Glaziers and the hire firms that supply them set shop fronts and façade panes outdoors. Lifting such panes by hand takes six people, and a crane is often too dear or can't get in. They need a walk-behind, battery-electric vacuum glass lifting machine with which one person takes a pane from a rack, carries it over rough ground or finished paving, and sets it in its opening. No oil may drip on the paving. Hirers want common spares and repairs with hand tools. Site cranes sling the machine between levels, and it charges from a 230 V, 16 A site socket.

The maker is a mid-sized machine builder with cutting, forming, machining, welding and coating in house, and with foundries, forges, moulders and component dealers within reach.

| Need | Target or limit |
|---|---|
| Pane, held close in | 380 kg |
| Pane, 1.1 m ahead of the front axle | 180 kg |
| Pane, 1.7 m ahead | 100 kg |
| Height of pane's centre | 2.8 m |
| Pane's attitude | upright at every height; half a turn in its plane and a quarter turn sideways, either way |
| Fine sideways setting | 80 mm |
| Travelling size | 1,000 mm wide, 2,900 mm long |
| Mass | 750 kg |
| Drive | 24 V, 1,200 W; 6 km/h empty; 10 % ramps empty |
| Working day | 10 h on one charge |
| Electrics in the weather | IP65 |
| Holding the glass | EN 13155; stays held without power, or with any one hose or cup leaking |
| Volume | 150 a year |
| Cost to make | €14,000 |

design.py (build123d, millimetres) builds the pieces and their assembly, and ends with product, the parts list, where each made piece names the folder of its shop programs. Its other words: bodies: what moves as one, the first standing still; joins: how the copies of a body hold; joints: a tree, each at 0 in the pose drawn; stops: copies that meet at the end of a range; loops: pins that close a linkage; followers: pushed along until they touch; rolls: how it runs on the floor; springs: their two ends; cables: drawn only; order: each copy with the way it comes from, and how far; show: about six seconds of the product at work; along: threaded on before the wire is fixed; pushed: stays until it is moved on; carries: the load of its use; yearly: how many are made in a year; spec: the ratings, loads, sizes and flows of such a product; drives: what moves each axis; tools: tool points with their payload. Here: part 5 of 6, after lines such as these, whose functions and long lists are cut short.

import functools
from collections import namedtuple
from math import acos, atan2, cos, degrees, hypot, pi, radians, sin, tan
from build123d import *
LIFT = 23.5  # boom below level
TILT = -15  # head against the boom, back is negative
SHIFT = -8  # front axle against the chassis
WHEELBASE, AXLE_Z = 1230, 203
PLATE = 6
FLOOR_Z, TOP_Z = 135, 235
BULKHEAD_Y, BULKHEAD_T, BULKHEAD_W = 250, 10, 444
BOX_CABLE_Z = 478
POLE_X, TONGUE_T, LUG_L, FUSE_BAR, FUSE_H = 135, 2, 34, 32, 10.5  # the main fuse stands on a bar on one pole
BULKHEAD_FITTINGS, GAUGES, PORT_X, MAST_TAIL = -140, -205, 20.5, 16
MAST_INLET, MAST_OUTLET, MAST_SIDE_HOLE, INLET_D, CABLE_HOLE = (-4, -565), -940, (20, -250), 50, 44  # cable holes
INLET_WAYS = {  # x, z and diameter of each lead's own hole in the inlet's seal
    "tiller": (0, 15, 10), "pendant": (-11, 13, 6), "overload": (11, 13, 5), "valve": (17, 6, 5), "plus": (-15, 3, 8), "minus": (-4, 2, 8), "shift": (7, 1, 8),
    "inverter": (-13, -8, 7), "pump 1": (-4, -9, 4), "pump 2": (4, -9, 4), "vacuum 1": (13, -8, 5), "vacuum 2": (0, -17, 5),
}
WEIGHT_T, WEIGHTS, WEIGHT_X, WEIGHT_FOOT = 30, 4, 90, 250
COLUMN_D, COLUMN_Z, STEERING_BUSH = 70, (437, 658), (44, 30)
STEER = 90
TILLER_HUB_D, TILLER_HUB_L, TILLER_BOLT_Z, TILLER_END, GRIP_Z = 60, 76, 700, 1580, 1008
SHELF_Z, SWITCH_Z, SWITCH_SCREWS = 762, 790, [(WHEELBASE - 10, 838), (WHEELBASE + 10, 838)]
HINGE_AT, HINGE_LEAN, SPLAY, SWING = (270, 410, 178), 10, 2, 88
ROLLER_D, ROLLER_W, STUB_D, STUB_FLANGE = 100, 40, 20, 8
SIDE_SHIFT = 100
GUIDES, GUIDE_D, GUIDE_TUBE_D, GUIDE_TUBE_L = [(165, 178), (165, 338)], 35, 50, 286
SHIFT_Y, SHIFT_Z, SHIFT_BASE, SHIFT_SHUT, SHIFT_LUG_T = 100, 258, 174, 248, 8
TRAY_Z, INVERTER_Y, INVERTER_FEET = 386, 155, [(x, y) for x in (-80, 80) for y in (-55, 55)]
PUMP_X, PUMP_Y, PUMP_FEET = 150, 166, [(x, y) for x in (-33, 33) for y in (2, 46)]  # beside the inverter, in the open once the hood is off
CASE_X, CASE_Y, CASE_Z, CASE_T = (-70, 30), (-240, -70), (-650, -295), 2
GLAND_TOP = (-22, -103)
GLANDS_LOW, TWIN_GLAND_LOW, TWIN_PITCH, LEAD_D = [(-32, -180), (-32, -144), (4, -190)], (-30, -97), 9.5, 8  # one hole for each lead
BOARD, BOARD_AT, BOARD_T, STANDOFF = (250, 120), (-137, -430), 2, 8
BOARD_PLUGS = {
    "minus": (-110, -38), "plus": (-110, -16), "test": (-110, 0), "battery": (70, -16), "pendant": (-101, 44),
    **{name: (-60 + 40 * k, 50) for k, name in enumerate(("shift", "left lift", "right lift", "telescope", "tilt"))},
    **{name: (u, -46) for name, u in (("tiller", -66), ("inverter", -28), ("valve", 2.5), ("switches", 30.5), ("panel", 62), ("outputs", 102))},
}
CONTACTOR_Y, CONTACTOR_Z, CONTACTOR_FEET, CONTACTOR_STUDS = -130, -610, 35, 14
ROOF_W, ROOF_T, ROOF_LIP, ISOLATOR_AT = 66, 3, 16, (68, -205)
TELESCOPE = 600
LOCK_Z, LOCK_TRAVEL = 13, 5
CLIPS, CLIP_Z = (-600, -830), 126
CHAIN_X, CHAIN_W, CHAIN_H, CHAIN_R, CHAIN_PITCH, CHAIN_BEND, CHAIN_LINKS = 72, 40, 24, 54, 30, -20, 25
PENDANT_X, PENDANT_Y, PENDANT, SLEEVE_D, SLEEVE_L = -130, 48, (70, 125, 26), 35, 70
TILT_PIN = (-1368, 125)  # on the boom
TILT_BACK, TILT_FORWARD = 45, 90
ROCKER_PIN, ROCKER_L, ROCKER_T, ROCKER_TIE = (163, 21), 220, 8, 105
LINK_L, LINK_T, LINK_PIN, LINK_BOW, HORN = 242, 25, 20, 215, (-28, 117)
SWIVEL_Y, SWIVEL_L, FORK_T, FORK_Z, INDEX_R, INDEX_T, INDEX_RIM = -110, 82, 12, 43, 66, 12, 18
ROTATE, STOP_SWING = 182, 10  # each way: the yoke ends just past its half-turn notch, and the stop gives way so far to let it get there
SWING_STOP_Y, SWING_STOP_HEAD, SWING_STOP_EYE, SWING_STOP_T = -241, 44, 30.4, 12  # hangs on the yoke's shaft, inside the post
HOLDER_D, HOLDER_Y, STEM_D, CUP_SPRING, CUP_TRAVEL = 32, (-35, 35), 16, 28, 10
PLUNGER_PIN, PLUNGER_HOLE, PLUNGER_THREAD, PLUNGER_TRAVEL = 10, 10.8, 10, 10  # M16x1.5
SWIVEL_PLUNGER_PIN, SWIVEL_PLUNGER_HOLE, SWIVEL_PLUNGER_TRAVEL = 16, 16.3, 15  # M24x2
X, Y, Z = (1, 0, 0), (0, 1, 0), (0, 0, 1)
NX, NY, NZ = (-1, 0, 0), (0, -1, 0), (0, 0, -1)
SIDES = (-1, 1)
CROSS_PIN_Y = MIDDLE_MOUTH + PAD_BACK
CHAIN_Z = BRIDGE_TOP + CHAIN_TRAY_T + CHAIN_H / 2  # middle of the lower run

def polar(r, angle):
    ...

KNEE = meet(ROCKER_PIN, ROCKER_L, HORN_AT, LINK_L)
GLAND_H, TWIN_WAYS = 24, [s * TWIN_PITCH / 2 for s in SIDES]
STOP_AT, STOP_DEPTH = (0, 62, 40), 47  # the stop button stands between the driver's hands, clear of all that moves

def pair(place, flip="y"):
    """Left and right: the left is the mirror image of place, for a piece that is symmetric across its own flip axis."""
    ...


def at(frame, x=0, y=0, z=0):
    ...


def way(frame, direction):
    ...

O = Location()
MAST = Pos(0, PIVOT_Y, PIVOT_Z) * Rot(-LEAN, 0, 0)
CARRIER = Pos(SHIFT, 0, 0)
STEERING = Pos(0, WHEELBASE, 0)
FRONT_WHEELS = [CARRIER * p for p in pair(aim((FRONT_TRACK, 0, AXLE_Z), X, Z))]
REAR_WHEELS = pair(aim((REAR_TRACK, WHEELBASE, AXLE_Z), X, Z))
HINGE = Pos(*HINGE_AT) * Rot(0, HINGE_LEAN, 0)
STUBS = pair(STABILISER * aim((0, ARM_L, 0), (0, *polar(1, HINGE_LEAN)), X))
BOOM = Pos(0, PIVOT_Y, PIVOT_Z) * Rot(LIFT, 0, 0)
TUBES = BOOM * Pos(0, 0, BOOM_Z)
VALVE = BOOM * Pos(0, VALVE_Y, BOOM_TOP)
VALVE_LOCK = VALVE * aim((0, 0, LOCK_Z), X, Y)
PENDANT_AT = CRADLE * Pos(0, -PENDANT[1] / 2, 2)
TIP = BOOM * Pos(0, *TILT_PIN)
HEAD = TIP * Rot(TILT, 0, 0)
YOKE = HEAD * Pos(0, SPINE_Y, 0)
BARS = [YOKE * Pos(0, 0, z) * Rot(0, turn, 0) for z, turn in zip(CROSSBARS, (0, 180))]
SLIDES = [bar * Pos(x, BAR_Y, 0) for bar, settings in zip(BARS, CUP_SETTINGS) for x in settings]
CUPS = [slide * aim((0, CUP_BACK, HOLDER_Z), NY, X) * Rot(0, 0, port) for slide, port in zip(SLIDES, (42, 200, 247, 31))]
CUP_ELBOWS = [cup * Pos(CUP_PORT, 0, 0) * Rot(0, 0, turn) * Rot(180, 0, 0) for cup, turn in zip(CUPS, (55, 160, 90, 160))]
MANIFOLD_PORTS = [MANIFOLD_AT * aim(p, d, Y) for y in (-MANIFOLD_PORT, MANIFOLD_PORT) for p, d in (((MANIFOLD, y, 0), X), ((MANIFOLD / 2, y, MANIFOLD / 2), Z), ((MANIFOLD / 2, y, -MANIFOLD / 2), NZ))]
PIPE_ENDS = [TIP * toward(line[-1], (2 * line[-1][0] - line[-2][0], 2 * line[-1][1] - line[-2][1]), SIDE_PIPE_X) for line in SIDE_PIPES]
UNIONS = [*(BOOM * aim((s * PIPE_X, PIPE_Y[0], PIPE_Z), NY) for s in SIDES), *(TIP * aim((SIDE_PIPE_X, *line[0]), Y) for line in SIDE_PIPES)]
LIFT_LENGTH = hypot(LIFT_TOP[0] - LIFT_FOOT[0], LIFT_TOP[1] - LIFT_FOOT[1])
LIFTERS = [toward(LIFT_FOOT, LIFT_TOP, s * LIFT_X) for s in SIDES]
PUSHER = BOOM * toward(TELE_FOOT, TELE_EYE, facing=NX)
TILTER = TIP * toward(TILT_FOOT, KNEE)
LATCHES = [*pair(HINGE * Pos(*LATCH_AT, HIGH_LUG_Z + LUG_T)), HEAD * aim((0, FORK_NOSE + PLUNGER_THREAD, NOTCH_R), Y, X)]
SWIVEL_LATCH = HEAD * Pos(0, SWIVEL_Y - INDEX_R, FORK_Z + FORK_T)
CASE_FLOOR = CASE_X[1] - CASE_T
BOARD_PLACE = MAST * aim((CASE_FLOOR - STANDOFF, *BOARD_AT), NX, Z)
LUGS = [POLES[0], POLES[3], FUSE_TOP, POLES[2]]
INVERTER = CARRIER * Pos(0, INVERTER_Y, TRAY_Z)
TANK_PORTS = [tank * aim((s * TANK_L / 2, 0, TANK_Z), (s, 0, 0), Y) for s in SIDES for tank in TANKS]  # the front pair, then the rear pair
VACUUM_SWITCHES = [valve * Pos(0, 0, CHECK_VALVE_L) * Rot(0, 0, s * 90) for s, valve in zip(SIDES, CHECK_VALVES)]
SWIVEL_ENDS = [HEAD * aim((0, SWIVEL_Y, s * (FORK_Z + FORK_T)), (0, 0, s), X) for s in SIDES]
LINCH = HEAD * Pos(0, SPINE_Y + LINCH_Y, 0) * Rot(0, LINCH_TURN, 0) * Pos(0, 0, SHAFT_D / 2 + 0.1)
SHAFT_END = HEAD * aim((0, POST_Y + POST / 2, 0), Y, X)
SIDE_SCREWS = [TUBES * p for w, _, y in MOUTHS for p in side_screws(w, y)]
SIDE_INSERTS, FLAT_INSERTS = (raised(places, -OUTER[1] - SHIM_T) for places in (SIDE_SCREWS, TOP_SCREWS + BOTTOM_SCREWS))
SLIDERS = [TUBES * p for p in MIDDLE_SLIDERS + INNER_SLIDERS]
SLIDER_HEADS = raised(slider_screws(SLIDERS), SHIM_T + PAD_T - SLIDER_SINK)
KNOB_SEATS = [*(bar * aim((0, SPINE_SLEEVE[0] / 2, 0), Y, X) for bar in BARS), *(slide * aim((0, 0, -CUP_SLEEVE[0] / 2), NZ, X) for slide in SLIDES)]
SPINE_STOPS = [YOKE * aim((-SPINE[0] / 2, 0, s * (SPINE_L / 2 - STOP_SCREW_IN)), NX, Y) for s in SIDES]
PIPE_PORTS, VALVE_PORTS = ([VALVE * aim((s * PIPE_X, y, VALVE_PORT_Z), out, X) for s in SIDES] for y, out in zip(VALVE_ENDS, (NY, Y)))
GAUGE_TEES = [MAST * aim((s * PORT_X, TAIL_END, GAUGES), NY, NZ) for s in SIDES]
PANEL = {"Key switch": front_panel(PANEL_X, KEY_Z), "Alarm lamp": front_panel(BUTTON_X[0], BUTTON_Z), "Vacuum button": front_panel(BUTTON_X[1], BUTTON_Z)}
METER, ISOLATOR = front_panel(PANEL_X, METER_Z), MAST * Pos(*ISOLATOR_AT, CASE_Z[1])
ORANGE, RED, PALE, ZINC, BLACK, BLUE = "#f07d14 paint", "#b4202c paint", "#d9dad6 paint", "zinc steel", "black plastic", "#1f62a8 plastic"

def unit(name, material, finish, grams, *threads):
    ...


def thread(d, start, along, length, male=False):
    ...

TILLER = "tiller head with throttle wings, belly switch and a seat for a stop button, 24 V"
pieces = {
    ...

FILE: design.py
    "Tiller head": unit(TILLER, "PA6-GF30", BLACK, 1200, *(thread(8, (0, 0, s * 18), Y, 16) for s in SIDES)), "Tiller cover": unit(TILLER, "PA6-GF30", "#9aa2ad plastic", 150, {**thread(22, STOP_AT, NZ, 10), "pitch": 1.5}),
    "Throttle": unit(TILLER, "PA6-GF30", "#f07d14 plastic", 90), "Belly button": unit(TILLER, "PA6-GF30", "#8e1f24 plastic", 80),
}


def copies(text):
    """"Rim 1-2, Key 2, Spindle" gives Rim-1, Rim-2, Key-2, Spindle-1."""
    out = []
    for item in text.split(", "):
        name, _, numbers = item.rpartition(" ") if item[-1].isdigit() else (item, "", "1")
        first, _, last = numbers.partition("-")
        out += [f"{name}-{k}" for k in range(int(first), int(last or first) + 1)]
    return out


def join(kind, text, to):
    return [[a, b, kind] for a in copies(text) for b in copies(to)]


def each(kind, text, to):
    return [[a, b, kind] for a, b in zip(copies(text), copies(to))]


NAMES = {1: "left", 2: "right"}
bodies = {
    "chassis": copies("Floor plate"),
    "carrier": copies("Carrier side 1-2, Carrier front, Carrier tray, Carrier lug, Hood boss 1-4, Guide bar 1-2, Guide washer 1-4, Guide screw 1-4, Shift actuator, Shift bolt 2, Shift nut 2, Transaxle, Axle shim 1-2, Axle bolt 1-8, Inverter, Inverter screw 1-4, Vacuum pump 1-2, Pump screw 1-8, Check valve 1-2, Vacuum switch 1-2, Hood skin, Hood cheek 1-2, Mudguard 1-2, Hood screw 1-4"),
    "steering": copies("Spindle, Overload spring, Setting screw, Setting nut, Stop disc, Rear axle, Thrust shaft washer, Tiller hub, Tiller plate 1-2, Tiller web, Tiller end, Tiller bolt, Tiller nut, Tiller head, Tiller cover, Throttle, Belly button, Stop button, Tiller screw 1-2, Hub bearing inner 1-4, Hub washer 3-4, Hub screw 3-4"),
    "boom": copies("Outer tube, Boom cap, Boom cheek 1-2, Lift bridge, Lifting eye, Eye rib 1-2, Pipe post 1-2, Boom pipe 1-2, Chain tray, Cable clip 1-2, Strap block, Actuator strap, Strap screw 1-2, Pivot pin, Keeper, Pivot screw, Keeper screw, Cradle sleeve, Cradle, Cradle screw 1-2, Pendant, Pendant stop, Pendant magnet, Vacuum valve, Valve screw 1-2, Valve fitting 1-2, Pipe fitting 1-2, Chain fixed run, Chain screw 1-2, Chain nut 1-2, Pipe union 1-2, Bridge bolt 1-2, Telescope motor, Telescope tube, Telescope cap, Telescope boss 1-2, Telescope bolt, Telescope nut, Outer mouth plate 1-2, Outer sole plate 1-2, Sole screw 1-2, Bottom pad 1, Top pad 1, Top screw 1-2, Pad shim 1, Pad shim 3, Wear pad 1-2, Side shim 1-2, Mouth screw 1-4, Side insert 1-4, Pad insert 1-2, Pad insert 5-6"),
    "valve lever": copies("Valve lever"),
    "valve lock": copies("Valve lock"),
    "middle": copies("Middle tube, Middle tail, Push lug 1-2, Mouth plate 1-2, Telescope rod, Push bolt, Push nut, Sole plate 1-2, Sole screw 3-4, Bottom pad 2, Top pad 2, Top screw 3-4, Pad shim 2, Pad shim 4, Wear pad 3-4, Side shim 3-4, Mouth screw 5-8, Side insert 5-8, Pad insert 3-4, Pad insert 7-8, Stop plate, Stop screw 1-2, Slider 1-4, Slider shim 1-4, Slider screw 1-8"),
    "cross pin": copies("Cross pin"),
    "tip": copies("Inner tube, Inner tail, Left side plate, Right side plate, Head floor, Head roof, Chain anchor, Chain moving run, Chain screw 3-4, Chain nut 3-4, Pipe union 3-4, Stop block, Slider 5-8, Slider shim 5-8, Inner slider screw 1-8, Upper pipe, Lower pipe, Pipe clamp 1-6, Clamp screw 1-3, Quick coupling 1-2, Tilt clevis, Tilt bolt, Tilt nut, Rocker pin, Rocker washer 1-2, Rocker screw 1-2, Tilt pin, Head washer 1-2, Head screw 1-2"),
    "tilt case": copies("Tilt motor, Tilt tube, Tilt cap"),
    "tilt rod": copies("Tilt rod"),
    "rocker": copies("Rocker 1-2, Rocker tie, Rocker bush 1-2, Knee pin, Link washer 1-2, Link screw 1-2"),
    "link": copies("Tilt link, Link bush 1-2"),
    "knuckle": copies("Knuckle plate 1-2, Tilt hub, Swivel post, Index plate, Head bush 1-4, Horn pin, Link spacer 1-2, Link washer 3-4, Link screw 3-4"),
    "fork": copies("Fork top, Fork bottom, Fork post, Latch tab, Swivel pin, Yoke shaft, Yoke washer, Linch pin, Linch ring, Head washer 3-5, Head screw 3-5, Latch body 3, Swivel latch body"),
    "swivel latch": copies("Swivel latch pin"),
    "rotation latch": copies("Latch pin 3"),
    "swing stop": copies("Swing stop"),
    "yoke": copies("Spine, Yoke hub, Index disc, Stop lug, Hose ring, Yoke bush 1-2, Spine plug 1-2, Manifold, Manifold screw 1-2, Hose fitting 1-6, Spine sleeve 1-2, Crossbar 1-2, Bar plug 1-4, End stop 1-6, Cup sleeve 1-4, Cup holder 1-4, Weld nut 1-6, Spine knob 1-2, Star knob 1-4, Cup spring 1-4"),
}
for k, hand in NAMES.items():
    bodies |= {
        f"{hand} wheel": copies(f"Tyre {k}, Rim {k}, Wheel bolt {4 * k - 3}-{4 * k}, Front hub {k}, Half shaft {k}, Key {k}, Hub washer {k}, Hub screw {k}"),
        f"{hand} rear wheel": copies(f"Tyre {k + 2}, Rim {k + 2}, Wheel bolt {4 * k + 5}-{4 * k + 8}, Rear hub {k}, Hub bearing outer {2 * k - 1}-{2 * k}"),
        f"{hand} stabiliser": copies(f"Stabiliser arm {k}, Latch sector {k}, Roller stub {k}, Roller washer {k}, Roller screw {k}"),
        f"{hand} latch": copies(f"Latch pin {k}"),
        f"{hand} lift case": copies(f"Lift motor {k}, Lift tube {k}, Lift cap {k}"),
        f"{hand} lift rod": copies(f"Lift rod {k}"),
    }
for k in range(1, 5):
    bodies |= {f"roller {k}": copies(f"Roller {k}"), f"cup {k}": copies(f"Cup stem {k}, Cup plate {k}, Cup pad {k}, Cup filter {k}, Cup seal {k}, Cup screw {k}, Cup elbow {k}")}

# Each pad, with its two inserts and their places.
PADS = {pad: (f"{insert} {2 * k + 1}-{2 * k + 2}", places[2 * k:])
        for insert, places, pads in (("Side insert", SIDE_INSERTS, "Wear pad 1-4"), ("Pad insert", FLAT_INSERTS, "Top pad 1-2, Bottom pad 1-2"))
        for k, pad in enumerate(name.replace("-", " ") for name in copies(pads))}

# All welds are MAG fillets; the thin sheet and the pipes are TIG.
joins = [
    *join("weld", "Chassis side 1-2, Mast, Bulkhead", "Floor plate"), *join("weld", "Chassis side 1-2, Mast, Bulkhead, Foot beam, Riser", "Top plate"),
    *join("weld", "Chassis side 1-2", "Mast, Bulkhead"), *join("weld", "Chassis web 1-2", "Floor plate, Bulkhead, Top plate"), *join("weld", "Nose plate 1-2", "Bulkhead, Guide tube 1-2"), *join("weld", "Nose lug", "Nose plate"),
    *join("weld", "Foot lug 1-4, Beam cap 1-2", "Foot beam"), *join("weld", "Box front, Box back, Battery frame, Riser, Bulkhead", "Battery box"),
    *each("weld", "Low lug 1-2, High lug 1-2, Hinge nut 1-2", "Chassis side 1-2, Chassis side 1-2, High lug 1-2"), *join("weld", "Case top, Case bottom", "Control case"),
    *join("weld", "Pivot boss, Deck side 1-2, Deck floor, Deck top, Switch shelf, Switch plate", "Mast"), *join("weld", "Switch plate", "Switch shelf"),
    *join("weld", "Deck floor, Deck top, Towing eye, Weight pin 1-2", "Deck side 1-2"), *join("weld", "Deck floor, Deck top, Stop peg", "Steering column"),
    *each("weld", "Weight spacer 1-4", "Deck side 1-2, Deck side 1-2"),
    *join("weld", "Stop disc, Rear axle", "Spindle"), *join("weld", "Tiller hub, Tiller web, Tiller end", "Tiller plate 1-2"),
    *join("weld", "Carrier front, Carrier tray", "Carrier side 1-2"), *join("weld", "Carrier lug", "Carrier side 2"), *each("weld", "Hood boss 1-4", "Carrier side 1-2, Carrier side 1-2"),
    *join("weld", "Hood cheek 1-2", "Hood skin"), *each("weld", "Mudguard 1-2", "Hood cheek 1-2"),
    *each("weld", "Latch sector 1-2, Roller stub 1-2", "Stabiliser arm 1-2, Stabiliser arm 1-2"),
    *join("weld", "Boom cap, Boom cheek 1-2, Lift bridge, Lifting eye, Pipe post 1-2, Strap block, Cable clip 1-2", "Outer tube"), *join("weld", "Boom pipe 1-2, Chain tray", "Pipe post 1-2"), *join("weld", "Chain tray", "Lift bridge"), *join("weld", "Eye rib 1-2", "Outer tube, Lift bridge, Lifting eye"),
    *each("weld", "Telescope boss 1-2, Middle tail, Inner tail", "Boom cheek 1-2, Middle tube, Inner tube"), *join("weld", "Tilt clevis", "Left side plate, Right side plate"), *join("weld", "Cradle", "Cradle sleeve"), *join("weld", "Push lug 1-2", "Sole plate 1"),
    *join("weld", "Outer mouth plate 1-2", "Outer tube"), *join("weld", "Outer sole plate 1-2", "Outer tube, Outer mouth plate 1-2"), *join("weld", "Sole plate 1-2", "Middle tube, Mouth plate 1-2"),
    *join("weld", "Head floor, Head roof", "Inner tube, Left side plate, Right side plate"), *join("weld", "Chain anchor", "Right side plate"), *join("weld", "Stop block", "Inner tube"), *join("weld", "Mouth plate 1-2", "Middle tube"),
    *join("weld", "Tilt hub, Swivel post, Index plate", "Knuckle plate 1-2"), *join("weld", "Fork top, Fork bottom", "Fork post"), *join("weld", "Latch tab", "Fork top"), *join("weld", "Rocker tie", "Rocker 1-2"),
    *join("weld", "Yoke hub, Index disc, Stop lug, Hose ring", "Spine"), *each("weld", "Crossbar 1-2, Cup holder 1-4, Weld nut 1-6", "Spine sleeve 1-2, Cup sleeve 1-4, Spine sleeve 1-2, Cup sleeve 1-4"),
    *join("press", "Guide bush 1-2", "Guide tube 1"), *join("press", "Guide bush 3-4", "Guide tube 2"), *join("press", "Pivot bush 1-2", "Pivot boss"), *join("press", "Steering bush 1-2, Spindle wiper", "Steering column"),
    *join("press", "Head bush 1-2", "Tilt hub"), *join("press", "Head bush 3-4", "Swivel post"), *join("press", "Yoke bush 1-2", "Yoke hub"), *join("press", "Link bush 1-2", "Tilt link"), *each("press", "Rocker bush 1-2", "Rocker 1-2"),
    *join("press", "Hub bearing outer 1-2", "Rear hub 1"), *join("press", "Hub bearing outer 3-4", "Rear hub 2"),
    *join("press", "Hub bearing inner 1-4", "Rear axle"),  # a push fit between the shoulder and the end washer
    *join("press", "Standoff 1-6, Small clinch nut 5-6, Clinch nut 1-5", "Control case"),
    *each("press", "Small clinch nut 1-4, Clinch nut 6-7", "Case bottom, Case bottom, Case top, Case top, Box front, Box back"),
    *(fit for pad, (inserts, _) in PADS.items() for fit in join("press", inserts, pad)),
    *join("snap", "Inlet grommet", "Mast"), *join("press", "Mast plug", "Mast"), *join("press", "Spine plug 1-2", "Spine"), *join("press", "Bar plug 1-2", "Crossbar 1"), *join("press", "Bar plug 3-4", "Crossbar 2"),
    *each("crimp", "Quick coupling 1-2, Pipe union 1-4, Pipe fitting 1-2", "Upper pipe, Lower pipe, Boom pipe 1-2, Upper pipe, Lower pipe, Boom pipe 1-2"),  # olives and collets that can be undone
    *each("crimp", "Gauge tee 1-2, Water trap 1-2", "Vacuum gauge 1-2, Mast elbow 1-2"), *each("press", "Cup filter 1-4", "Cup pad 1-4"),
    *join("clamp", "Pipe clamp 4-6", "Upper pipe, Lower pipe"), *join("snap", "Mains plug", "Plug clip"),
    *each("glue", "Data plate, Cover gasket, Edge guard", "Lid, Control cover, Bulkhead"), *join("glue", "Pendant magnet", "Pendant"), *join("magnet", "Pendant magnet", "Cradle"),
]


def joint(name, kind, on, moves, frame, axis, travel=None, **more):
    return {"name": name, "type": kind, "on": on, "moves": moves, "at": at(frame), "axis": way(frame, axis), **({"range": travel} if travel else {}), **more}


LIFT_RANGE, PIN_PULL, PAYLOAD = (-25, 50), 112, 380
joints = [
    joint("side shift", "slide", "chassis", "carrier", Pos(0, *GUIDES[0]), X, [-SIDE_SHIFT / 2 - SHIFT, SIDE_SHIFT / 2 - SHIFT]),
    joint("steering", "hinge", "chassis", "steering", STEERING * Pos(0, 0, sum(COLUMN_Z) / 2), Z, [-STEER, STEER], holds_by="hand"),  # it also floats along its axis
    joint("lift", "hinge", "chassis", "boom", BOOM, NX, [LIFT + a for a in LIFT_RANGE]),
    joint("telescope", "slide", "boom", "middle", TUBES, NY, [0, TELESCOPE]),
    joint("cross pin", "slide", "middle", "cross pin", TUBES * Pos(0, CROSS_PIN_Y, 0), NX, [0, PIN_PULL], comes_out=True),
    joint("extension", "slide", "middle", "tip", TUBES, NY, [0, TELESCOPE], after={"lift": LIFT, "cross pin": PIN_PULL}, holds_by=["Cross pin-1", "Inner tube-1"]),
    joint("tilt", "hinge", "tip", "knuckle", TIP, X, [-TILT_BACK - TILT, TILT_FORWARD - TILT]),
    joint("rocker", "hinge", "tip", "rocker", TIP * Pos(0, *ROCKER_PIN), X),
    joint("link", "hinge", "rocker", "link", TIP * Pos(0, *KNEE), X),
    joint("tilt case", "hinge", "tip", "tilt case", TILTER, X),
    joint("tilt rod", "slide", "tilt case", "tilt rod", TILTER, Z),
    joint("swivel latch", "slide", "fork", "swivel latch", SWIVEL_LATCH, Z, [0, SWIVEL_PLUNGER_TRAVEL], holds_by=["Swivel latch pin-1", "Swivel latch body-1"]),
    joint("swivel", "hinge", "knuckle", "fork", HEAD * Pos(0, SWIVEL_Y, 0), Z, [-90, 90], after={"lift": LIFT, "swivel latch": SWIVEL_PLUNGER_TRAVEL}, holds_by=["Swivel latch pin-1", "Index plate-1"]),
    joint("rotation latch", "slide", "fork", "rotation latch", LATCHES[2], Z, [0, PLUNGER_TRAVEL], holds_by=["Latch pin-3", "Latch body-3"]),
    joint("rotation", "hinge", "fork", "yoke", YOKE, Y, [-ROTATE, ROTATE], after={"lift": LIFT, "rotation latch": PLUNGER_TRAVEL}, holds_by=["Latch pin-3", "Index disc-1"]),  # it meets its stop while the hoses are still slack
    joint("swing stop", "hinge", "fork", "swing stop", HEAD * Pos(0, SWING_STOP_Y, 0), Y, [-STOP_SWING, STOP_SWING]),
    joint("valve lock", "slide", "boom", "valve lock", VALVE_LOCK, Z, [0, LOCK_TRAVEL], holds_by=["Valve lock-1", "Vacuum valve-1"]),
    joint("valve", "hinge", "boom", "valve lever", VALVE, Z, [0, 90], after={"valve lock": LOCK_TRAVEL}, holds_by=["Valve lock-1", "Valve lever-1"]),
]
for k, hand in NAMES.items():
    joints += [
        joint(f"{hand} wheel", "hinge", "carrier", f"{hand} wheel", Pos(*at(FRONT_WHEELS[k - 1])), X),
        joint(f"{hand} rear wheel", "hinge", "steering", f"{hand} rear wheel", Pos(*at(REAR_WHEELS[k - 1])), X),
        joint(f"{hand} latch", "slide", "chassis", f"{hand} latch", LATCHES[k - 1], Z, [0, PLUNGER_TRAVEL], holds_by=[f"Latch pin-{k}", f"Latch body-{k}"]),
        joint(f"{hand} stabiliser", "hinge", "chassis", f"{hand} stabiliser", pair(HINGE)[k - 1], (Z, NZ)[k - 1], [0, SWING], after={f"{hand} latch": PLUNGER_TRAVEL}, holds_by=[f"Latch pin-{k}", f"Latch sector-{k}"]),
        joint(f"{hand} lift case", "hinge", "chassis", f"{hand} lift case", LIFTERS[k - 1], X),
        joint(f"{hand} lift rod", "slide", f"{hand} lift case", f"{hand} lift rod", LIFTERS[k - 1], Z),
    ]
for k, cup in enumerate(CUPS, 1):
    joints += [joint(f"roller {k}", "hinge", f"{NAMES[(k + 1) // 2]} stabiliser", f"roller {k}", STUBS[(k - 1) // 2] * Pos(0, 0, STUB_FLANGE + (0.5 + (k - 1) % 2) * ROLLER_W), Z),
               joint(f"cup {k}", "slide", "yoke", f"cup {k}", cup, NZ, [0, CUP_TRAVEL])]  # the stem can also turn as far as its hose lets it

loops = [
    *({"between": [f"{hand} lift rod", "boom"], "at": at(LIFTERS[k - 1], z=LIFT_LENGTH), "axis": list(X)} for k, hand in NAMES.items()),
    {"between": ["link", "knuckle"], "at": at(HEAD, 0, *HORN), "axis": list(X)},
    {"between": ["tilt rod", "rocker"], "at": at(TIP, 0, *KNEE), "axis": list(X)},
]

# The actuators' built-in current limits cut out at 1.2 times their ratings, and their brakes hold without power.
# The chart: 380 kg with the boom drawn in, 180 kg with one stage out, 100 kg with both. Two things enforce it.
#   The overload switch senses the weight left on the rear wheels.
#   With the boom raised, the controller weighs the load by the lift pair's current, since their force hardly changes with the angle (17 kN at 380 kg),
#   and counts the telescope's stroke: it allows 18 kN with the telescope in, falling to 13.5 kN at 600. 380 kg stops the telescope within 100.
#   Past either limit it allows only the moves that bring the load back.
# Wheels: one motor drives both through the differential
#   They run at full speed only with the valve at release and the boom in and below 10 deg. Else they creep at 1 km/h, on ramps of 0.3 m/s2 against the 1.9 that
#   lift the rear wheels at the rated load; a dead stop from that speed has 42 J, and it takes 150 to carry the machine over the front axle.
# Lift: both 10 kN actuators together, on their lever of 450 as drawn. It is 463 with the boom level and 310 at the top, where the load comes closer too: they push 17 kN in both places
# Tilt: 22 kN on a lever of 105 to 140 with the pane upright at any lift, 106 fully back and 64 fully forward. 380 kg takes 20.6 kN at the worst
drives = [
    *({"joint": f"{hand} wheel", "by": ["Transaxle-1", f"Half shaft-{k}"], "rated": 70, "peak": 200, "speed": 470, "brake": True} for k, hand in NAMES.items()),
    {"joint": "side shift", "by": ["Shift actuator-1", "Shift rod-1"], "rated": 4500, "peak": 5400, "speed": 8, "brake": True},
    {"joint": "lift", "by": ["Lift tube-1", "Lift rod-1"], "rated": 9000, "peak": 10800, "speed": 0.9, "brake": True},
    {"joint": "telescope", "by": ["Telescope tube-1", "Telescope rod-1"], "rated": 10000, "peak": 12000, "speed": 8, "brake": True},
    {"joint": "tilt", "by": ["Tilt tube-1", "Tilt rod-1"], "rated": 2100, "peak": 2500, "speed": 1.8, "brake": True},
]


def put(text, direction=None, travel=100, frame=O, **more):
    names = [text] if text.startswith("@") else copies(text)
    return [{"put": names, **({"from": way(frame, direction), "travel": travel} if direction else {}), **more}]


def put_by(text, frame, *moves):
    return put(text, path=[way(frame, m) for m in moves])


def put_each(text, places, travel=60, direction=Z):
    """One step a copy, each along its own axis."""
    return [{"put": [n], "from": way(p, direction), "travel": travel} for n, p in zip(copies(text), places)]


def put_both(text, travel=100):
    """Left copies from the left, right copies from the right."""
    names = copies(text)
    return [{"put": [n], "from": [SIDES[(int(n.rpartition("-")[2]) + 1) % 2], 0, 0], "travel": travel} for n in names]


def group(name, *steps):
    return [{"group": name, "steps": [step for some in steps for step in some]}]


order = [
    # Chassis weldment
    *put("Floor plate"), *put("Mast", Z, 100, MAST), *put_both("Chassis side 1-2"), *put("Bulkhead", NY), *put("Chassis web 1-2", Z), *put("Top plate", Z, 1000),
    *put_both("Low lug 1-2, High lug 1-2"), *put_each("Hinge nut 1-2", pair(HINGE), 20), *put("Nose plate 1-2", NY), *put("Guide tube 1-2", X, 300), *put("Nose lug", NX),
    *put("Foot beam", Z), *put_both("Beam cap 1-2", 20), *put("Foot lug 1-4", Z), *put("Riser", Z), *group("battery box", put("Battery box"), put("Battery frame", Z), put("Box front", NY), put("Box back", Y)), *put("@battery box", Z),
    *put("Pivot boss", X), *put_both("Deck side 1-2"), *put("Deck floor", NZ), *put("Weight pin 1-2", X, 300), *put("Deck top", Y, 500), *put("Towing eye", Y),
    *put("Steering column", Z, 260), *put("Stop peg", NZ), *put_both("Weight spacer 1-4", 180), *put("Switch shelf", Y), *put("Switch plate", X),
    *put_both("Guide bush 1-4, Pivot bush 1-2", 40), *put("Steering bush 1", NZ, 70), *put("Steering bush 2", Z, 50), *put("Edge guard", NY, 20), *put("Clinch nut 6", Y, 20), *put("Clinch nut 7", NY, 20),
    # Steering
    *put("Thrust shaft washer, Thrust housing washer", NZ, 60), *put("Spindle wiper", NZ, 30), *put("Grease nipple", Y, 20),
    *group("spindle", put("Spindle"), put("Stop disc", NZ, 260), put("Rear axle", X, 200)),
    *group("tiller", put("Tiller hub"), put("Tiller plate 1", NX), put("Tiller web", X), put("Tiller plate 2", X), put("Tiller end", Y)),
    *put_by("@tiller", O, (0, 60, 0), (0, 200, 200)), *put("Spring washer", NZ, 340), *put("Overload spring", NZ, 340), *put("@spindle", NZ, 400), *put("Tiller bolt", X), *put("Tiller nut", NX, 30), *put("Setting nut", Z, 30), *put("Setting screw", Z, 30),
    *put("Tiller head, Tiller cover, Throttle, Belly button", Y), *put("Tiller screw 1-2", NY, 30), *put("Stop button", Z, 60),
    *(step for k, (inward, outward) in enumerate(((X, NX), (NX, X)), 1) for step in (
        *group(f"rear hub {k}", put(f"Rear hub {k}"), put(f"Hub bearing inner {2 * k - 1}, Hub bearing outer {2 * k - 1}", inward, 30), put(f"Hub bearing inner {2 * k}, Hub bearing outer {2 * k}", outward, 30)),
        *put(f"@rear hub {k}", outward, 130))),
    *put_both("Hub washer 3-4, Hub screw 3-4", 40), *put("Tyre 3, Rim 3", NX, 200), *put("Tyre 4, Rim 4", X, 200), *put("Wheel bolt 9-12", NX, 70), *put("Wheel bolt 13-16", X, 70),
    # Axle carrier
    *group("carrier", put("Carrier side 1"), put("Carrier front, Carrier tray", X), put("Carrier side 2", X), put("Carrier lug", NY), put_both("Hood boss 1-4")),
    *put("@carrier", NY, 200), *put("Guide bar 1-2", X, 440), *put_both("Guide washer 1-4, Guide screw 1-4", 40),
    *put("Shift actuator, Shift rod", NY, 260), *put("Shift bolt 1-2", NZ, 150), *put("Shift nut 1-2", Z, 150),
    *put("Transaxle, Half shaft 1-2", NZ, 300), *put_by("Axle shim 1-2", O, (0, 0, 85), (0, -200, 0)), *put_both("Axle bolt 1-8", 40), *put("Inverter", Z), *put("Inverter screw 1-4", Z, 70),
    *group("pump 1", put("Vacuum pump 1"), put("Check valve 1", NY, 20), put("Vacuum switch 1", NY, 20)), *group("pump 2", put("Vacuum pump 2"), put("Check valve 2", NY, 20), put("Vacuum switch 2", NY, 20)),
    *put("@pump 1", Z), *put("@pump 2", Z), *put("Pump screw 1-8", Z, 90),
    *group("hood", put("Hood skin"), put_both("Hood cheek 1-2, Mudguard 1-2")), *put("@hood", Z, 400), *put_both("Hood screw 1-4", 40),
    *put("Key 1-2", Z, 20), *put_both("Front hub 1-2, Hub washer 1-2, Hub screw 1-2", 90), *put("Tyre 1, Rim 1", NX, 200), *put("Tyre 2, Rim 2", X, 200), *put("Wheel bolt 1-4", NX, 70), *put("Wheel bolt 5-8", X, 70),
    # Stabilisers
    *(step for k, hinge in enumerate(pair(HINGE), 1) for step in (
        *group(f"stabiliser {k}", put(f"Stabiliser arm {k}"), put(f"Latch sector {k}", Z, 30, hinge), put(f"Roller stub {k}", Z, 30, STUBS[k - 1]),
               put_each(f"Roller {2 * k - 1}-{2 * k}, Roller washer {k}, Roller screw {k}", [STUBS[k - 1]] * 4, 100)),
        *put(f"@stabiliser {k}", X, 160, hinge), *put(f"Hinge bolt {k}, Arm stop {k}, Arm stop {k + 2}", NZ, 110, hinge), *put(f"Latch body {k}, Latch pin {k}", Z, 25, hinge))),
    # Reservoirs and electrics. The reservoirs go up with their four hoses on; the hoses' far ends are joined in the open, at the pumps and the gauge plate.
    *group("reservoirs", put("Belly plate"), put("Vacuum tank 1-2", Z), put("Belly screw 5-8, Drain plug 1-2", NZ, 20), put_each("Tank fitting 1-4", TANK_PORTS, 20)),
    *put("@reservoirs", NZ, 110), *put("Belly screw 1-4", NZ, 20), *put("Mast plug", Z, 30, MAST),
    *group("gauges", put("Gauge plate"), put("Mast elbow 1-2, Vacuum gauge 1-2", Y, 30, MAST), put("Gauge tee 1-2", NY, 20, MAST)),
    *put_by("@gauges", O, (0, 40, 0), (-120, 0, 0)), *put("Gauge screw 1-2", Y, 20, MAST), *put("Water trap 1-2", Z, 20, MAST), *put("Overload switch", NX), *put("Switch screw 1-2", NX, 50),
    *put("Mast grommet", NX, 15), *put("Outlet grommet", NY, 15, MAST),
    *group("control box", put("Control case"), put("Case top", Z, 20, MAST), put("Case bottom", NZ, 20, MAST), put("Standoff 1-6, Clinch nut 4-5", X, 20), put("Small clinch nut 5-6, Clinch nut 1-3", NX, 20),
           put("Small clinch nut 1-2", Z, 20, MAST), put("Small clinch nut 3-4", NZ, 20, MAST), put("Charger roof, Charger, Plug clip", X), put("Roof screw 1-3, Charger screw 1-2", X, 70), put("Mains plug", X),
           put("Isolator, Twin gland 1", Z, 60, MAST), put("Cable gland 1-3, Twin gland 2", NZ, 30, MAST), put("Gland nut 1-3, Twin gland nut 2", Z, 15, MAST), put("Twin gland nut 1", NZ, 15, MAST), put_by("Panel nut 4", MAST, (0, 0, -28), (60, 0, 0))),
    *put("@control box", NY, 60, MAST), *put_by("Inlet grommet", MAST, (0, -15, 0), (-120, 0, 0)), *put_by("Case screw 1-2", MAST, (0, -9, 0), (-100, 0, 0)), *put("Key switch, Alarm lamp, Vacuum button, Battery meter", NY, 50, MAST),
    *put_by("Panel nut 1-3, Meter nut", MAST, (0, 40, 0), (-100, 0, 0)), *put("Contactor", NX), *put("Contactor screw 1-2", NX), *put("Relay board", NX), *put("Board screw 1-6", NX),
    *group("cover", put("Control cover"), put("Cover gasket", X, 30)), *put("@cover", NX, 40), *put("Cover screw 1-2", NZ, 20, MAST), *put("Cover screw 3-4", Z, 20, MAST),
    *put("Box grommet", Y, 15), *put("Battery rod 1-2", Z, 270), *put("Battery 1-2", Z, 270), *put("Battery clamp", Z, 60), *put("Battery nut 1-2", Z, 50),
    *put("Main fuse", Z, 50), *put("Cable lug 1-4", Z, 50), *put("Pole screw 1-4, Fuse nut", Z, 50),
    *group("lid", put("Lid"), put("Data plate", Z, 10)), *put("@lid", Z, 40), *put("Lid screw 1", NY, 20), *put("Lid screw 2", Y, 20),
    # Boom: pads and shims ride in on their tube, stuck on with grease, and stand flush with the mouth when their screws go in
    *(step for pad, (inserts, places) in PADS.items() for step in group(pad, put(pad), put_each(inserts, places, 10))),
    *group("middle tube", put("Middle tube"), put("Middle tail", Y, 30, BOOM), put_both("Mouth plate 1-2"), put("Sole plate 1", NZ, 30, BOOM), put("Sole plate 2", Z, 30, BOOM), put("Push lug 1-2", NZ, 30, BOOM),
           put_each("Slider shim 1-4, Slider 1-4", SLIDERS[:4] * 2, 10), put_each("Slider screw 1-8", SLIDER_HEADS[:8], 15),
           put("@Wear pad 1", NX, 10), put("@Wear pad 2", X, 10), put("@Top pad 1", Z, 10, BOOM), put("@Bottom pad 1", NZ, 10, BOOM),
           put_both("Side shim 1-2", 10), put("Pad shim 1", Z, 10, BOOM), put("Pad shim 3", NZ, 10, BOOM)),
    *group("inner tube", put("Inner tube"), put("Inner tail", Y, 30, BOOM), put("Head floor", NZ, 30, BOOM), put("Head roof, Stop block", Z, 30, BOOM), put("Left side plate", NX), put("Right side plate", X), put("Tilt clevis", Z, 60, BOOM), put("Chain anchor", X),
           put_each("Slider shim 5-8, Slider 5-8", SLIDERS[4:] * 2, 10), put_each("Inner slider screw 1-8", SLIDER_HEADS[8:], 15),
           put("@Wear pad 3", NX, 4), put("@Wear pad 4", X, 4), put("@Top pad 2", Z, 10, BOOM), put("@Bottom pad 2", NZ, 10, BOOM),
           put_both("Side shim 3-4", 4), put_each("Pad shim 2, Stop plate", [BOOM] * 2, 10), put("Pad shim 4", NZ, 10, BOOM)),
    *group("valve", put("Vacuum valve, Valve lever, Valve lock"), put_each("Pipe fitting 1-2, Valve fitting 1-2", PIPE_PORTS + VALVE_PORTS, 20)),
    *group("cradle", put("Cradle sleeve"), put("Cradle", Z, 20, BOOM)),
    *group("boom", put("Outer tube"), put("Boom cap", Y, 20, BOOM), put_both("Boom cheek 1-2"), put("Telescope boss 1-2", NZ, 100, BOOM), put("Lift bridge, Lifting eye, Pipe post 1-2", Z, 100, BOOM), put("Eye rib 1-2", Z, 100, BOOM),
           put_both("Outer mouth plate 1-2"), put("Strap block, Outer sole plate 1", NZ, 30, BOOM), put("Outer sole plate 2", Z, 30, BOOM),
           put("Boom pipe 1-2", Y, 1000, BOOM), put("Chain tray", Z, 40, BOOM), put("Cable clip 1-2", X, 20),
           put("@middle tube", NY, 1100, BOOM), put("@inner tube", NY, 1200, BOOM), put_each("Mouth screw 1-8", SIDE_SCREWS, 20),
           put("Top screw 1-4, Stop screw 1-2", Z, 18, BOOM), put("Sole screw 1-4", NZ, 20, BOOM), put("Cross pin", NX, 120),
           put("Telescope motor, Telescope tube, Telescope cap, Telescope rod", NZ, 200, BOOM), put("Telescope bolt", X, 150), put("Telescope nut", NX, 30),
           put("Push bolt", X, 70), put("Push nut", NX, 30), put("Actuator strap", NZ, 60, BOOM), put("Strap screw 1-2", NZ, 60, BOOM),
           put("@valve", Y, 80, BOOM), put("Valve screw 1-2", Z, 50, BOOM),
           put("Chain fixed run, Chain moving run", X, 80), put_by("Chain screw 1-4", BOOM, (0, 0, 17), (0, -40, 0), (0, 0, 20), (80, 0, 0)), put("Chain nut 1-4", NZ, 15, BOOM), put("Pipe union 1-2", NY, 25, BOOM)),
    *put("@boom", Z, 250, BOOM), *put("Pivot pin", X, 240), *put("Keeper", X, 30), *put("Pivot screw, Keeper screw", X, 40), *put("@cradle", NX, 90), *put("Cradle screw 1-2", NZ, 20, BOOM),
    *group("pendant", put("Pendant, Pendant stop"), put("Pendant magnet", NZ, 10, BOOM)), *put("@pendant", Z, 40, BOOM),
    *(step for k in NAMES for step in put_by(f"Lift motor {k}, Lift tube {k}, Lift cap {k}, Lift rod {k}", LIFTERS[0], (0, 45, 0), (SIDES[k - 1] * 200, 0, 0))),
    *put_both("Foot bolt 1-2, Bridge bolt 1-2", 90), *(step for k in NAMES for step in put_by(f"Foot nut {k}", O, (-SIDES[k - 1] * 25, 0, 0), (0, 120, 0))),
    # Tilt head
    *group("knuckle", put("Tilt hub"), put("Knuckle plate 1", NX), put("Swivel post", X), put("Knuckle plate 2", X), put("Index plate", Z, 80, HEAD), put_both("Head bush 1-2", 30), put("Head bush 3", NZ, 30, HEAD), put("Head bush 4", Z, 30, HEAD)),
    *group("rocker", put("Rocker tie"), put_both("Rocker 1-2", 20), put("Rocker bush 1", X, 20), put("Rocker bush 2", NX, 20)),
    *group("link", put("Tilt link"), put("Link bush 1-2", X, 30)),
    *put("@knuckle", NY, 120, TIP), *put("Tilt pin", X, 120), *put_both("Head washer 1-2, Head screw 1-2", 40),
    *put("@rocker", Z, 200, TIP), *put("Rocker pin", X, 120), *put_both("Rocker washer 1-2, Rocker screw 1-2", 40),
    *put("Tilt motor, Tilt tube, Tilt cap, Tilt rod", Z, 120, TIP), *put("Tilt bolt", NX, 140), *put("Tilt nut", X, 60),
    *put("@link", (0, -0.7, 0.7), 150, TIP), *put("Knee pin", NX, 100), *put("Link spacer 1-2", Z, 60, HEAD), *put("Horn pin", NX, 100), *put_both("Link washer 1-4, Link screw 1-4", 30),
    *put("Pipe clamp 1-3", X), *put("Upper pipe, Lower pipe", X), *put("Pipe clamp 4-6", X), *put("Clamp screw 1-3", X, 40), *put_each("Quick coupling 1-2, Pipe union 3-4", PIPE_ENDS + UNIONS[2:], 30),
    *group("fork", put("Fork post"), put("Fork top", Z, 30, HEAD), put("Fork bottom", NZ, 30, HEAD), put("Latch tab", Z, 30, HEAD), put("Swing stop", NZ, 90, HEAD), put("Yoke shaft", NY, 80, HEAD), put_each("Head washer 5, Head screw 5", [SHAFT_END] * 2, 30)),
    *put("@fork", NY, 120, HEAD), *put("Swivel pin", NZ, 130, HEAD), *put_each("Head washer 3-4, Head screw 3-4", SWIVEL_ENDS * 2, 30), *put("Latch body 3, Latch pin 3", Y, 25, HEAD), *put("Swivel latch body, Swivel latch pin", Z, 35, HEAD),
    # Yoke
    *(step for k, slide in enumerate(SLIDES, 1) for step in group(
        f"cup {k}", put(f"Cup sleeve {k}"), put(f"Cup holder {k}", Z, 30, slide), put(f"Weld nut {k + 2}", NZ, 30, slide), put(f"Cup stem {k}", Y, 110, slide), put(f"Cup spring {k}", NY, 40, slide),
        put(f"Cup plate {k}, Cup pad {k}", NY, 40, slide), put(f"Cup seal {k}, Cup filter {k}", NY, 40, slide), put(f"Cup screw {k}", NY, 40, slide), put(f"Cup elbow {k}", Y, 20, slide))),

    *(step for k, bar in enumerate(BARS, 1) for step in group(
        f"crossbar {k}", put(f"Crossbar {k}"), put(f"Spine sleeve {k}", Y, 30, bar), put(f"Weld nut {k}", Y, 30, bar), put(f"@cup {2 * k - 1}", NX, 260, bar), put(f"@cup {2 * k}", X, 260, bar),
        put(f"Star knob {2 * k - 1}-{2 * k}", NZ, 30, bar), put(f"Bar plug {2 * k - 1}", NX, 30, bar), put(f"Bar plug {2 * k}", X, 30, bar), put(f"End stop {2 * k + 1}-{2 * k + 2}", Z, 12, bar))),
    *group("spine", put("Spine"), put("Yoke hub", NY, 70, YOKE), put("Stop lug", Y, 30, YOKE), put("Index disc", Y, 30, YOKE), put("Hose ring", X, 30, YOKE), put("Yoke bush 1", NY, 30, YOKE), put("Yoke bush 2", Y, 30, YOKE),
           put("Manifold", X, 30, YOKE), put("Manifold screw 1-2", X, 60, YOKE), put_each("Hose fitting 1-6", MANIFOLD_PORTS, 15),
           put("@crossbar 1", Z, 400, YOKE), put("@crossbar 2", NZ, 400, YOKE), put_each("Spine knob 1-2, End stop 1-2", KNOB_SEATS[:2] + SPINE_STOPS, 30), put("Spine plug 1", NZ, 30, YOKE), put("Spine plug 2", Z, 30, YOKE)),
    *put("@spine", NY, 120, HEAD), *put("Yoke washer", NY, 40, HEAD), *put("Linch pin", Z, 50, LINCH), *put("Linch ring", NY, 20, HEAD),
    *(step for k in range(1, WEIGHTS + 1) for step in (*put(f"Counterweight {k}", NX, 140), *put(f"Counterweight {k + WEIGHTS}", X, 140))), *put_both("Weight washer 1-4, Weight screw 1-4", 40),
]


# Supply rails
#   Battery, 24 V, 100 A: two 12 V 105 Ah batteries in series through the 100 A main fuse and a flexible link, then the isolator. The charger feeds it with 12 A.
#   Behind the contactor, which the key switch and either stop button open. A 22 Ohm resistor precharges this side, and only then does the controller close it:
#     Traction, 24 V, 50 A, and 150 A for seconds, to the inverter. It is barred while an actuator runs.
#     Actuators, 24 V, 55 A with all five running, to the board, where each has a 15 A fuse of its own.
#   Ahead of the contactor, so that the vacuum holds when a stop button is down, each with its own fuse on the board:
#     Pump 1 and pump 2, 24 V, 5 A fuse each. Alarm, 24 V, 1 A fuse; a 9 V cell takes over while the valve is at hold.
#     Control, 24 V, 5 A fuse: a switching regulator for 5 V, 0.1 A, and the stop circuit, 1.6 A. This runs through the key switch and the stop buttons of tiller
#       and pendant, in series, to the coils of contactor and relays, the precharge, the inverter's key input and the tiller's reverse and belly switches.
# Drivers and inputs
#   Traction motor (50 A, 150 A peak), its brake and its encoder: the inverter, by three phase leads and one six-core lead.
#   Inverter: a nine-core lead from the board, for throttle, reverse, belly, key input, ground, and interlock and full speed, each from a 24 V high-side switch.
#   Five actuators (10 to 12 A each): two relays set the direction without current, then a transistor ramps the motor up and down; an 8 mm lead each, with 1.5 mm2 cores.
#     The leads of the lift pair and the telescope carry their Hall sensors too, and each lift motor has a shunt; the tilt lead runs in the drag chain.
#   Two pumps (2.5 A each): a transistor each, worked by its own vacuum switch without the controller; a twin lead each. The contactor's coil: a transistor, in the stop circuit.
#   Alarm lamp and sounder: on unless a relay is held in through both vacuum switches and the valve's position switch. The vacuum button silences it while the valve is at release.
#   Pendant and tiller head, each with its stop button, overload switch, valve, vacuum switches, key switch, vacuum button and meter: the board's plugs, by a lead each.
# Leads are tied down at each corner and on both sides of each grommet, and hang free across each joint; ties and pole caps aren't drawn
SHEATH, RED_SHEATH, RED_HOSE, BLUE_HOSE = "black rubber", "#b4202c rubber", "#c22a3c rubber", "#27529c rubber"


def corners(legs):
    """Legs are (body, frame, point, ...)."""
    return [(body, (frame * Pos(*p)).position) for body, frame, *points in legs for p in points]


def run(d, finish, marks):
    return {"d": d, "finish": finish, "through": [[body, [round(v, 2) for v in p], [round(v, 4) for v in heading.normalized()]] for body, p, heading in marks]}


def tied(d, *legs):
    """Tied down straight from corner to corner, and bent at each to five diameters, or as wide as there is room for."""
    bodies_, points = zip(*corners(legs))
    steps = [b - a for a, b in zip(points, points[1:])]
    wants = [0, *(5 * d * tan(radians(a.get_angle(b)) / 2) for a, b in zip(steps, steps[1:])), 0]
    room = [min(1, step.length / (a + b + 1)) for step, a, b in zip(steps, wants, wants[1:])]
    marks = [(bodies_[0], points[0], steps[0])]
    for k in range(1, len(steps)):
        back = wants[k] * min(room[k - 1], room[k])
        marks += [(bodies_[k], points[k] - steps[k - 1].normalized() * back, steps[k - 1]), (bodies_[k], points[k] + steps[k].normalized() * back, steps[k])]
    return [*marks, (bodies_[-1], points[-1], steps[-1])]


def hung(*legs):
    """Hangs free through its points. The second and the last but one only aim its ends."""
    bodies_, points = zip(*corners(legs))
    inner = [points[0], *points[2:-2], points[-1]]
    headings = [points[1] - points[0], *((b - a).normalized() + (c - b).normalized() for a, b, c in zip(inner, inner[1:], inner[2:])), points[-1] - points[-2]]
    return list(zip([bodies_[0], *bodies_[2:-2], bodies_[-1]], inner, headings))


def coiled(r, pitch, *legs):
    """Wound round the curve through its points."""
    bodies_, points = zip(*corners(legs))
    curve, marks = Edge.make_spline(list(points)), []
    quarters = 4 * round(curve.length / pitch)
    for k in range(quarters + 1):
        ahead = curve % (k / quarters)
        out = ahead.cross(Vector(X)).normalized().rotate(Axis((0, 0, 0), ahead), 90 * k)
        marks.append((bodies_[0 if 2 * k < quarters else -1], curve @ (k / quarters) + out * r, ahead.cross(out) * (2 * pi * r) + ahead * pitch))
    return marks


def lead(d, *legs, finish=SHEATH):
    return run(d, finish, tied(d, *legs))


def loop(d, finish, *legs):
    return run(d, finish, hung(*legs))


def mast(*points):
    return "chassis", MAST, *points


def chassis(*points):
    return "chassis", O, *points


def carrier(*points):
    return "carrier", CARRIER, *points


def plug(name, last=False, aside=0):
    u, v = BOARD_PLUGS[name]
    return "chassis", BOARD_PLACE, *[(u + aside, v, BOARD_T), (u + aside, v, 60)][::-1 if last else 1]


def through_mast(name, *further):
    """From the control box into the mast, by the lead's own hole in the seal."""
    x, z, _ = INLET_WAYS[name]
    return mast(*((MAST_INLET[0] + x, y, MAST_INLET[1] + z) for y in (-120, -15)), *further)


def down_mast(name, x, z):
    """x and z choose a lane through the outlet."""
    return through_mast(name, (x, -15, MAST_OUTLET + z))


def up_mast(name, y, z, *further):
    """And out at the side, in the lane y, z."""
    return through_mast(name, *((x, MAST_SIDE_HOLE[0] + y, MAST_SIDE_HOLE[1] + z) for x in (8, -80)), *further)


def tunnel(name):
    """Over the reservoirs and through the bulkhead."""
    return chassis((LANES[name], 620, TUNNEL_Z), (LANES[name], BULKHEAD_Y - 4, TUNNEL_Z))


def over_shift(d, name, before, *onward, finish=SHEATH):
    """Tied at the bulkhead and under the carrier's tray, and free between them: a bight 250 long between the guide tubes, for 135 at either end of the side shift."""
    x = LANES[name]
    start, end = (x, BULKHEAD_Y - 4, TUNNEL_Z), (x, *SHIFT_TIE)
    bight = hung(chassis(start, (x, BULKHEAD_Y - 14, TUNNEL_Z), (x, 190, TUNNEL_Z), (x + SHIFT / 2, 152, 259)), carrier((x, 190, 295), (x, SHIFT_TIE[0], SHIFT_TIE[1] - 10), end))
    return run(d, finish, [*tied(d, *before), *bight[1:], *tied(d, carrier(end), *onward)[1:]])


def from_lug(k, length=105, last=False):
    return "chassis", LUGS[k], *[(0, LUG_L, 4), (0, length, 4)][::-1 if last else 1]


def out_of_box(x):
    return chassis((x, 395, 494), (x, 425, BOX_CABLE_Z + 9), (x, 490, BOX_CABLE_Z - 6), (x, 620, 390))


def up_gland(k):
    return mast(*((*GLANDS_LOW[k], CASE_Z[0] + z) for z in (-75, 45)))


def motor_entry(body, frame):
    return body, frame, (0, 42, 290), (0, 42, 256)


def tail(frame, body="yoke", length=23, along=Z, rise=0, last=False):
    """A hose's end on a fitting, and a point that aims it."""
    return body, frame, *[tuple(Vector(along) * (length + more) + Vector(0, 0, rise)) for more in (0, 10)][::-1 if last else 1]


def cup_tail(k):
    return tail(CUP_ELBOWS[k - 1], f"cup {k}", 29, X, 11, last=True)


TUNNEL_Z, SHIFT_TIE = TOP_Z - PLATE - 7, (235, 340)
LANES = {"hose 1": -41, "vacuum 1": -33, "pump 1": -27, "shift": -18, "inverter": -7, "minus": 4, "plus": 14, "pump 2": 27, "vacuum 2": 33, "hose 2": 41}  # side by side through the bulkhead
STUD_A, STUD_B = ((CASE_FLOOR - 60, CONTACTOR_Y + s * CONTACTOR_STUDS) for s in SIDES)
ISOLATOR_BACK = (ISOLATOR_AT[1] + 10, CASE_Z[1] - 23)
CHAIN_TOP, CONDUIT_END = CHAIN_Z + 2 * CHAIN_R, (-330, 62)
TILLER_TIES = ("chassis", MAST, (-55, 112, -410)), ("steering", O, (0, 1420, 715))


def conduit(x=0):
    """Hangs free round the boom's pivot from the top gland to a tie on the cheek: 630 long, with slack at full lift."""
    shift, top = Pos(x, 0, 0), CASE_Z[1] + GLAND_H
    return hung(("chassis", MAST * shift, (*GLAND_TOP, top), (*GLAND_TOP, top + 10), (-28, -100, -238), (-54, -72, -205), (-64, -20, -175), (-70, 35, -135), (-72, 25, -80)),
                ("boom", BOOM * shift, (-72, -60, -10), (-72, -130, 15), (-52, -260, 50), (-52, CONDUIT_END[0] + 10, CONDUIT_END[1] - 2), (-52, *CONDUIT_END)))


def over_pivot(name, x, *onward):
    """From the board through the top gland and the conduit, then tied down along the boom."""
    inside = tied(LEAD_D, plug(name)[:3], mast(*((GLAND_TOP[0] + x, GLAND_TOP[1], CASE_Z[1] + z) for z in (-45, 0))))
    return run(LEAD_D, SHEATH, [*inside, *conduit(x), *tied(LEAD_D, ("boom", BOOM, (x - 52, *CONDUIT_END)), *onward)[1:]])


def through_chain(x, z):
    """Along the lower run and round the bend, z toward the bend's middle."""
    return "tip", BOOM * Pos(CHAIN_X + x, CHAIN_BEND, CHAIN_Z + CHAIN_R), *((0, *polar((CHAIN_R - z) / cos(radians(22.5)), 45 * k - 67.5)) for k in range(4))


cables = [
    # Battery, isolator, contactor and charger
    lead(8, from_lug(2, 69), from_lug(3, 69, True), finish=RED_SHEATH),
    lead(8, from_lug(1), out_of_box(5), mast((58, -86, -740), (63, -86, ISOLATOR_BACK[1]), (63, *ISOLATOR_BACK))),
    lead(8, mast((73, *ISOLATOR_BACK), (73, -86, ISOLATOR_BACK[1]), (68, -86, -735), (*STUD_A, -735), (*STUD_A, CONTACTOR_Z - 4))),
    lead(8, from_lug(0), out_of_box(-5), up_gland(0), plug("minus", True)),
    lead(4, mast((*STUD_A, CONTACTOR_Z + 4), (-50, STUD_A[1], -560)), plug("battery", True), finish=RED_SHEATH),  # pumps, alarm and control, ahead of the contact
    lead(8, mast((STUD_B[0] - 6, STUD_B[1], CONTACTOR_Z + 4), (STUD_B[0] - 8, STUD_B[1] - 5, -570)), plug("plus", True), finish=RED_SHEATH),  # actuators, behind it
    lead(3, plug("outputs", aside=-10), mast((-45, -190, -565), (0, -140, -572), (0, -130, CONTACTOR_Z + 22))),
    lead(7, mast((61, -150, -672), (61, -150, -715), (48, -100, -715), (48, -112, -498))),
    lead(4, mast((55, -185, -358), (55, -185, -346), (68, -203, -338), (68, -203, -325)), finish=RED_SHEATH),
    lead(8, mast((56, -200, -498), (56, -200, CASE_Z[0] - 75)), up_gland(2), plug("minus", True, 3)),
    # Traction and side shift
    over_shift(8, "plus", [mast((STUD_B[0] + 2, STUD_B[1], CONTACTOR_Z + 4), (STUD_B[0] + 2, STUD_B[1] - 12, -562)), down_mast("plus", 12, 0), tunnel("plus")],
               carrier((LANES["plus"], SHIFT_TIE[0], 472)), ("carrier", INVERTER, (50, 35, 86), (50, 35, 64)), finish=RED_SHEATH),
    over_shift(8, "minus", [plug("minus", aside=-3), down_mast("minus", 3, 0), tunnel("minus")], carrier((LANES["minus"], SHIFT_TIE[0], 472)), ("carrier", INVERTER, (25, 35, 86), (25, 35, 64))),
    *(lead(8, ("carrier", INVERTER, (x, 35, 68), (x, -85, 70)), ("carrier", CARRIER, (x, 19, 376))) for x in (-50, -25, 0)),
    lead(6, ("carrier", INVERTER, (-25, -33, 57), (-84, -33, 59), (-84, -75, 40)), carrier((-88, 58, 402), (-150, 52, 388), (-150, 23, 359))),
    over_shift(7, "inverter", [plug("inverter"), down_mast("inverter", -5, 0), tunnel("inverter")], carrier((LANES["inverter"], SHIFT_TIE[0], 474)), ("carrier", INVERTER, (-12, 10, 88), (-12, -20, 57))),
    over_shift(LEAD_D, "shift", [plug("shift"), down_mast("shift", -13, 0), tunnel("shift")], carrier((LANES["shift"], SHIFT_TIE[0], 372), (-40, SHIFT_Y, 372), (-40, SHIFT_Y, 316), (-4, SHIFT_Y, 316))),
    # Boom actuators
    *(lead(LEAD_D, plug(f"{hand} lift"), mast(*((TWIN_GLAND_LOW[0] + x, TWIN_GLAND_LOW[1], CASE_Z[0] + z) for z in (50, -80))),
           (f"{hand} lift case", frame, (-s * 50, 125, 130), (-s * 25, 85, 290)), motor_entry(f"{hand} lift case", frame)) for s, x, hand, frame in zip(SIDES, TWIN_WAYS, NAMES.values(), LIFTERS)),
    run(20, SHEATH, conduit()),
    over_pivot("telescope", TWIN_WAYS[0], ("boom", BOOM, (-54, -435, 40)), ("boom", PUSHER, (0, 42, 300), (0, 42, 256))),
    over_pivot("tilt", TWIN_WAYS[1], ("boom", BOOM, (-42, -400, 91), (54.5, -480, 91), (54.5, -550, CLIP_Z), (54.5, -850, CLIP_Z), (CHAIN_X, -890, CLIP_Z), (CHAIN_X, -965, CLIP_Z + 10), (CHAIN_X, -965, CHAIN_Z + 10), (CHAIN_X, -830, CHAIN_Z + 5)),
               through_chain(0, 1.3), ("tip", TIP, (CHAIN_X, 545, CHAIN_TOP - TILT_PIN[1] - 1.3), (84, 490, 228), (72, 415, 254)), ("tilt case", TILTER, (0, 47, 325), (0, 47, 276))),
    # Pumps and switches
    *(over_shift(4, f"pump {k}", [plug("outputs", aside=5 * s + 5), down_mast(f"pump {k}", 4 * s, -8), tunnel(f"pump {k}")],
                 carrier((LANES[f"pump {k}"], SHIFT_TIE[0], 425), (s * 100, SHIFT_TIE[0], 425), (s * 100, 205, TRAY_Z + 37), (s * (PUMP_X - 26), 205, TRAY_Z + 37))) for k, s in enumerate(SIDES, 1)),
    *(over_shift(5, f"vacuum {k}", [plug("switches", aside=7 * s), down_mast(f"vacuum {k}", 11 * s, -7), tunnel(f"vacuum {k}")],
                 carrier((LANES[f"vacuum {k}"], SHIFT_TIE[0], 408), (s * 110, SHIFT_TIE[0], 408), (s * 110, 0, 408)), ("carrier", switch, (0, 0, 66), (0, 0, 46))) for k, (s, switch) in enumerate(zip(SIDES, VACUUM_SWITCHES), 1)),
    lead(5, plug("valve", aside=7), up_mast("overload", 8, 2), chassis((-55, 1160, 950), (0, WHEELBASE, 935), (0, WHEELBASE, SWITCH_Z + 88))),
    run(5, SHEATH, [*tied(5, plug("valve", aside=-4), up_mast("valve", 2, 7, (-46, 55, -190), (-43, 80, -120))),
                    *hung(mast((-43, 80, -120), (-43, 83, -111), (-41, 100, -20), (-36, 135, 70)), ("boom", BOOM, (-32, 205, 135), (-32, 172, 200)), ("boom", VALVE, (-32, 28, 19), (-32, 18, 19)))[1:]]),  # loops with the hoses
    *(lead(3, ("chassis", frame, (0, 0, -40), (0, 0, -55)), plug("panel", True, 5 * k - 10)) for k, frame in enumerate((METER, PANEL["Alarm lamp"], PANEL["Vacuum button"], PANEL["Key switch"]))),
    # Operator's controls. The tiller's lead lies free on the deck in a loop of 450, and needs 410 to wrap round the column at full lock.
    run(10, SHEATH, [*tied(10, plug("tiller"), up_mast("tiller", 0, -5, (-56, 150, -215), (-55, 178, -280), (-55, 112, -335)), TILLER_TIES[0]),
                     *hung(TILLER_TIES[0], mast((-55, 112, -420)), chassis((-95, 1115, 644), (-128, 1205, 644), (-105, 1305, 644)), ("steering", O, (-35, 1355, 646), (0, 1415, 705)), TILLER_TIES[1])[1:],
                     *tied(10, TILLER_TIES[1], ("steering", O, (0, 1445, 765), (0, 1462, 985), (0, 1540, GRIP_Z), (0, TILLER_END + PLATE, GRIP_Z)))[1:]]),
    run(6, "#d9dad6 rubber", [*tied(6, plug("pendant"), up_mast("pendant", -5, 6, (-98, 40, -238))),
                              *coiled(10, 10, mast((-104, 55, -228), (-122, 100, -150), (-130, 125, -30)), ("boom", PENDANT_AT, (0, 168, -22))),
                              *tied(6, ("boom", PENDANT_AT, (0, 150, 12), (0, PENDANT[1], PENDANT[2] / 2)))]),
    # Vacuum: pump, check valve, switch, reservoir, gauge, water trap, valve, boom pipe, drag chain, side pipe, manifold, cups
    *(over_shift(8, f"hose {k}", [("chassis", port, (0, 0, 23), (0, 0, 40)), chassis((LANES[f"hose {k}"], 280, TUNNEL_Z), (LANES[f"hose {k}"], BULKHEAD_Y - 4, TUNNEL_Z))],
                 carrier((LANES[f"hose {k}"], SHIFT_TIE[0], 396), (s * 99, SHIFT_TIE[0], 396), (s * 99, 140, 396)), ("carrier", switch, (0, 51, 8), (0, 23, 8))) for k, (s, port, switch) in enumerate(zip(SIDES, TANK_PORTS, VACUUM_SWITCHES), 1)),
    *(lead(8, ("chassis", port, (0, 0, 23), (0, 0, 70)), mast((6 * s, -130, MAST_OUTLET - 14), (6 * s, 48, MAST_OUTLET - 14), (s * PORT_X, 48, -500)), ("chassis", tee, (18, 0, 3)))
      for s, port, tee in zip(SIDES, TANK_PORTS[2:], GAUGE_TEES)),
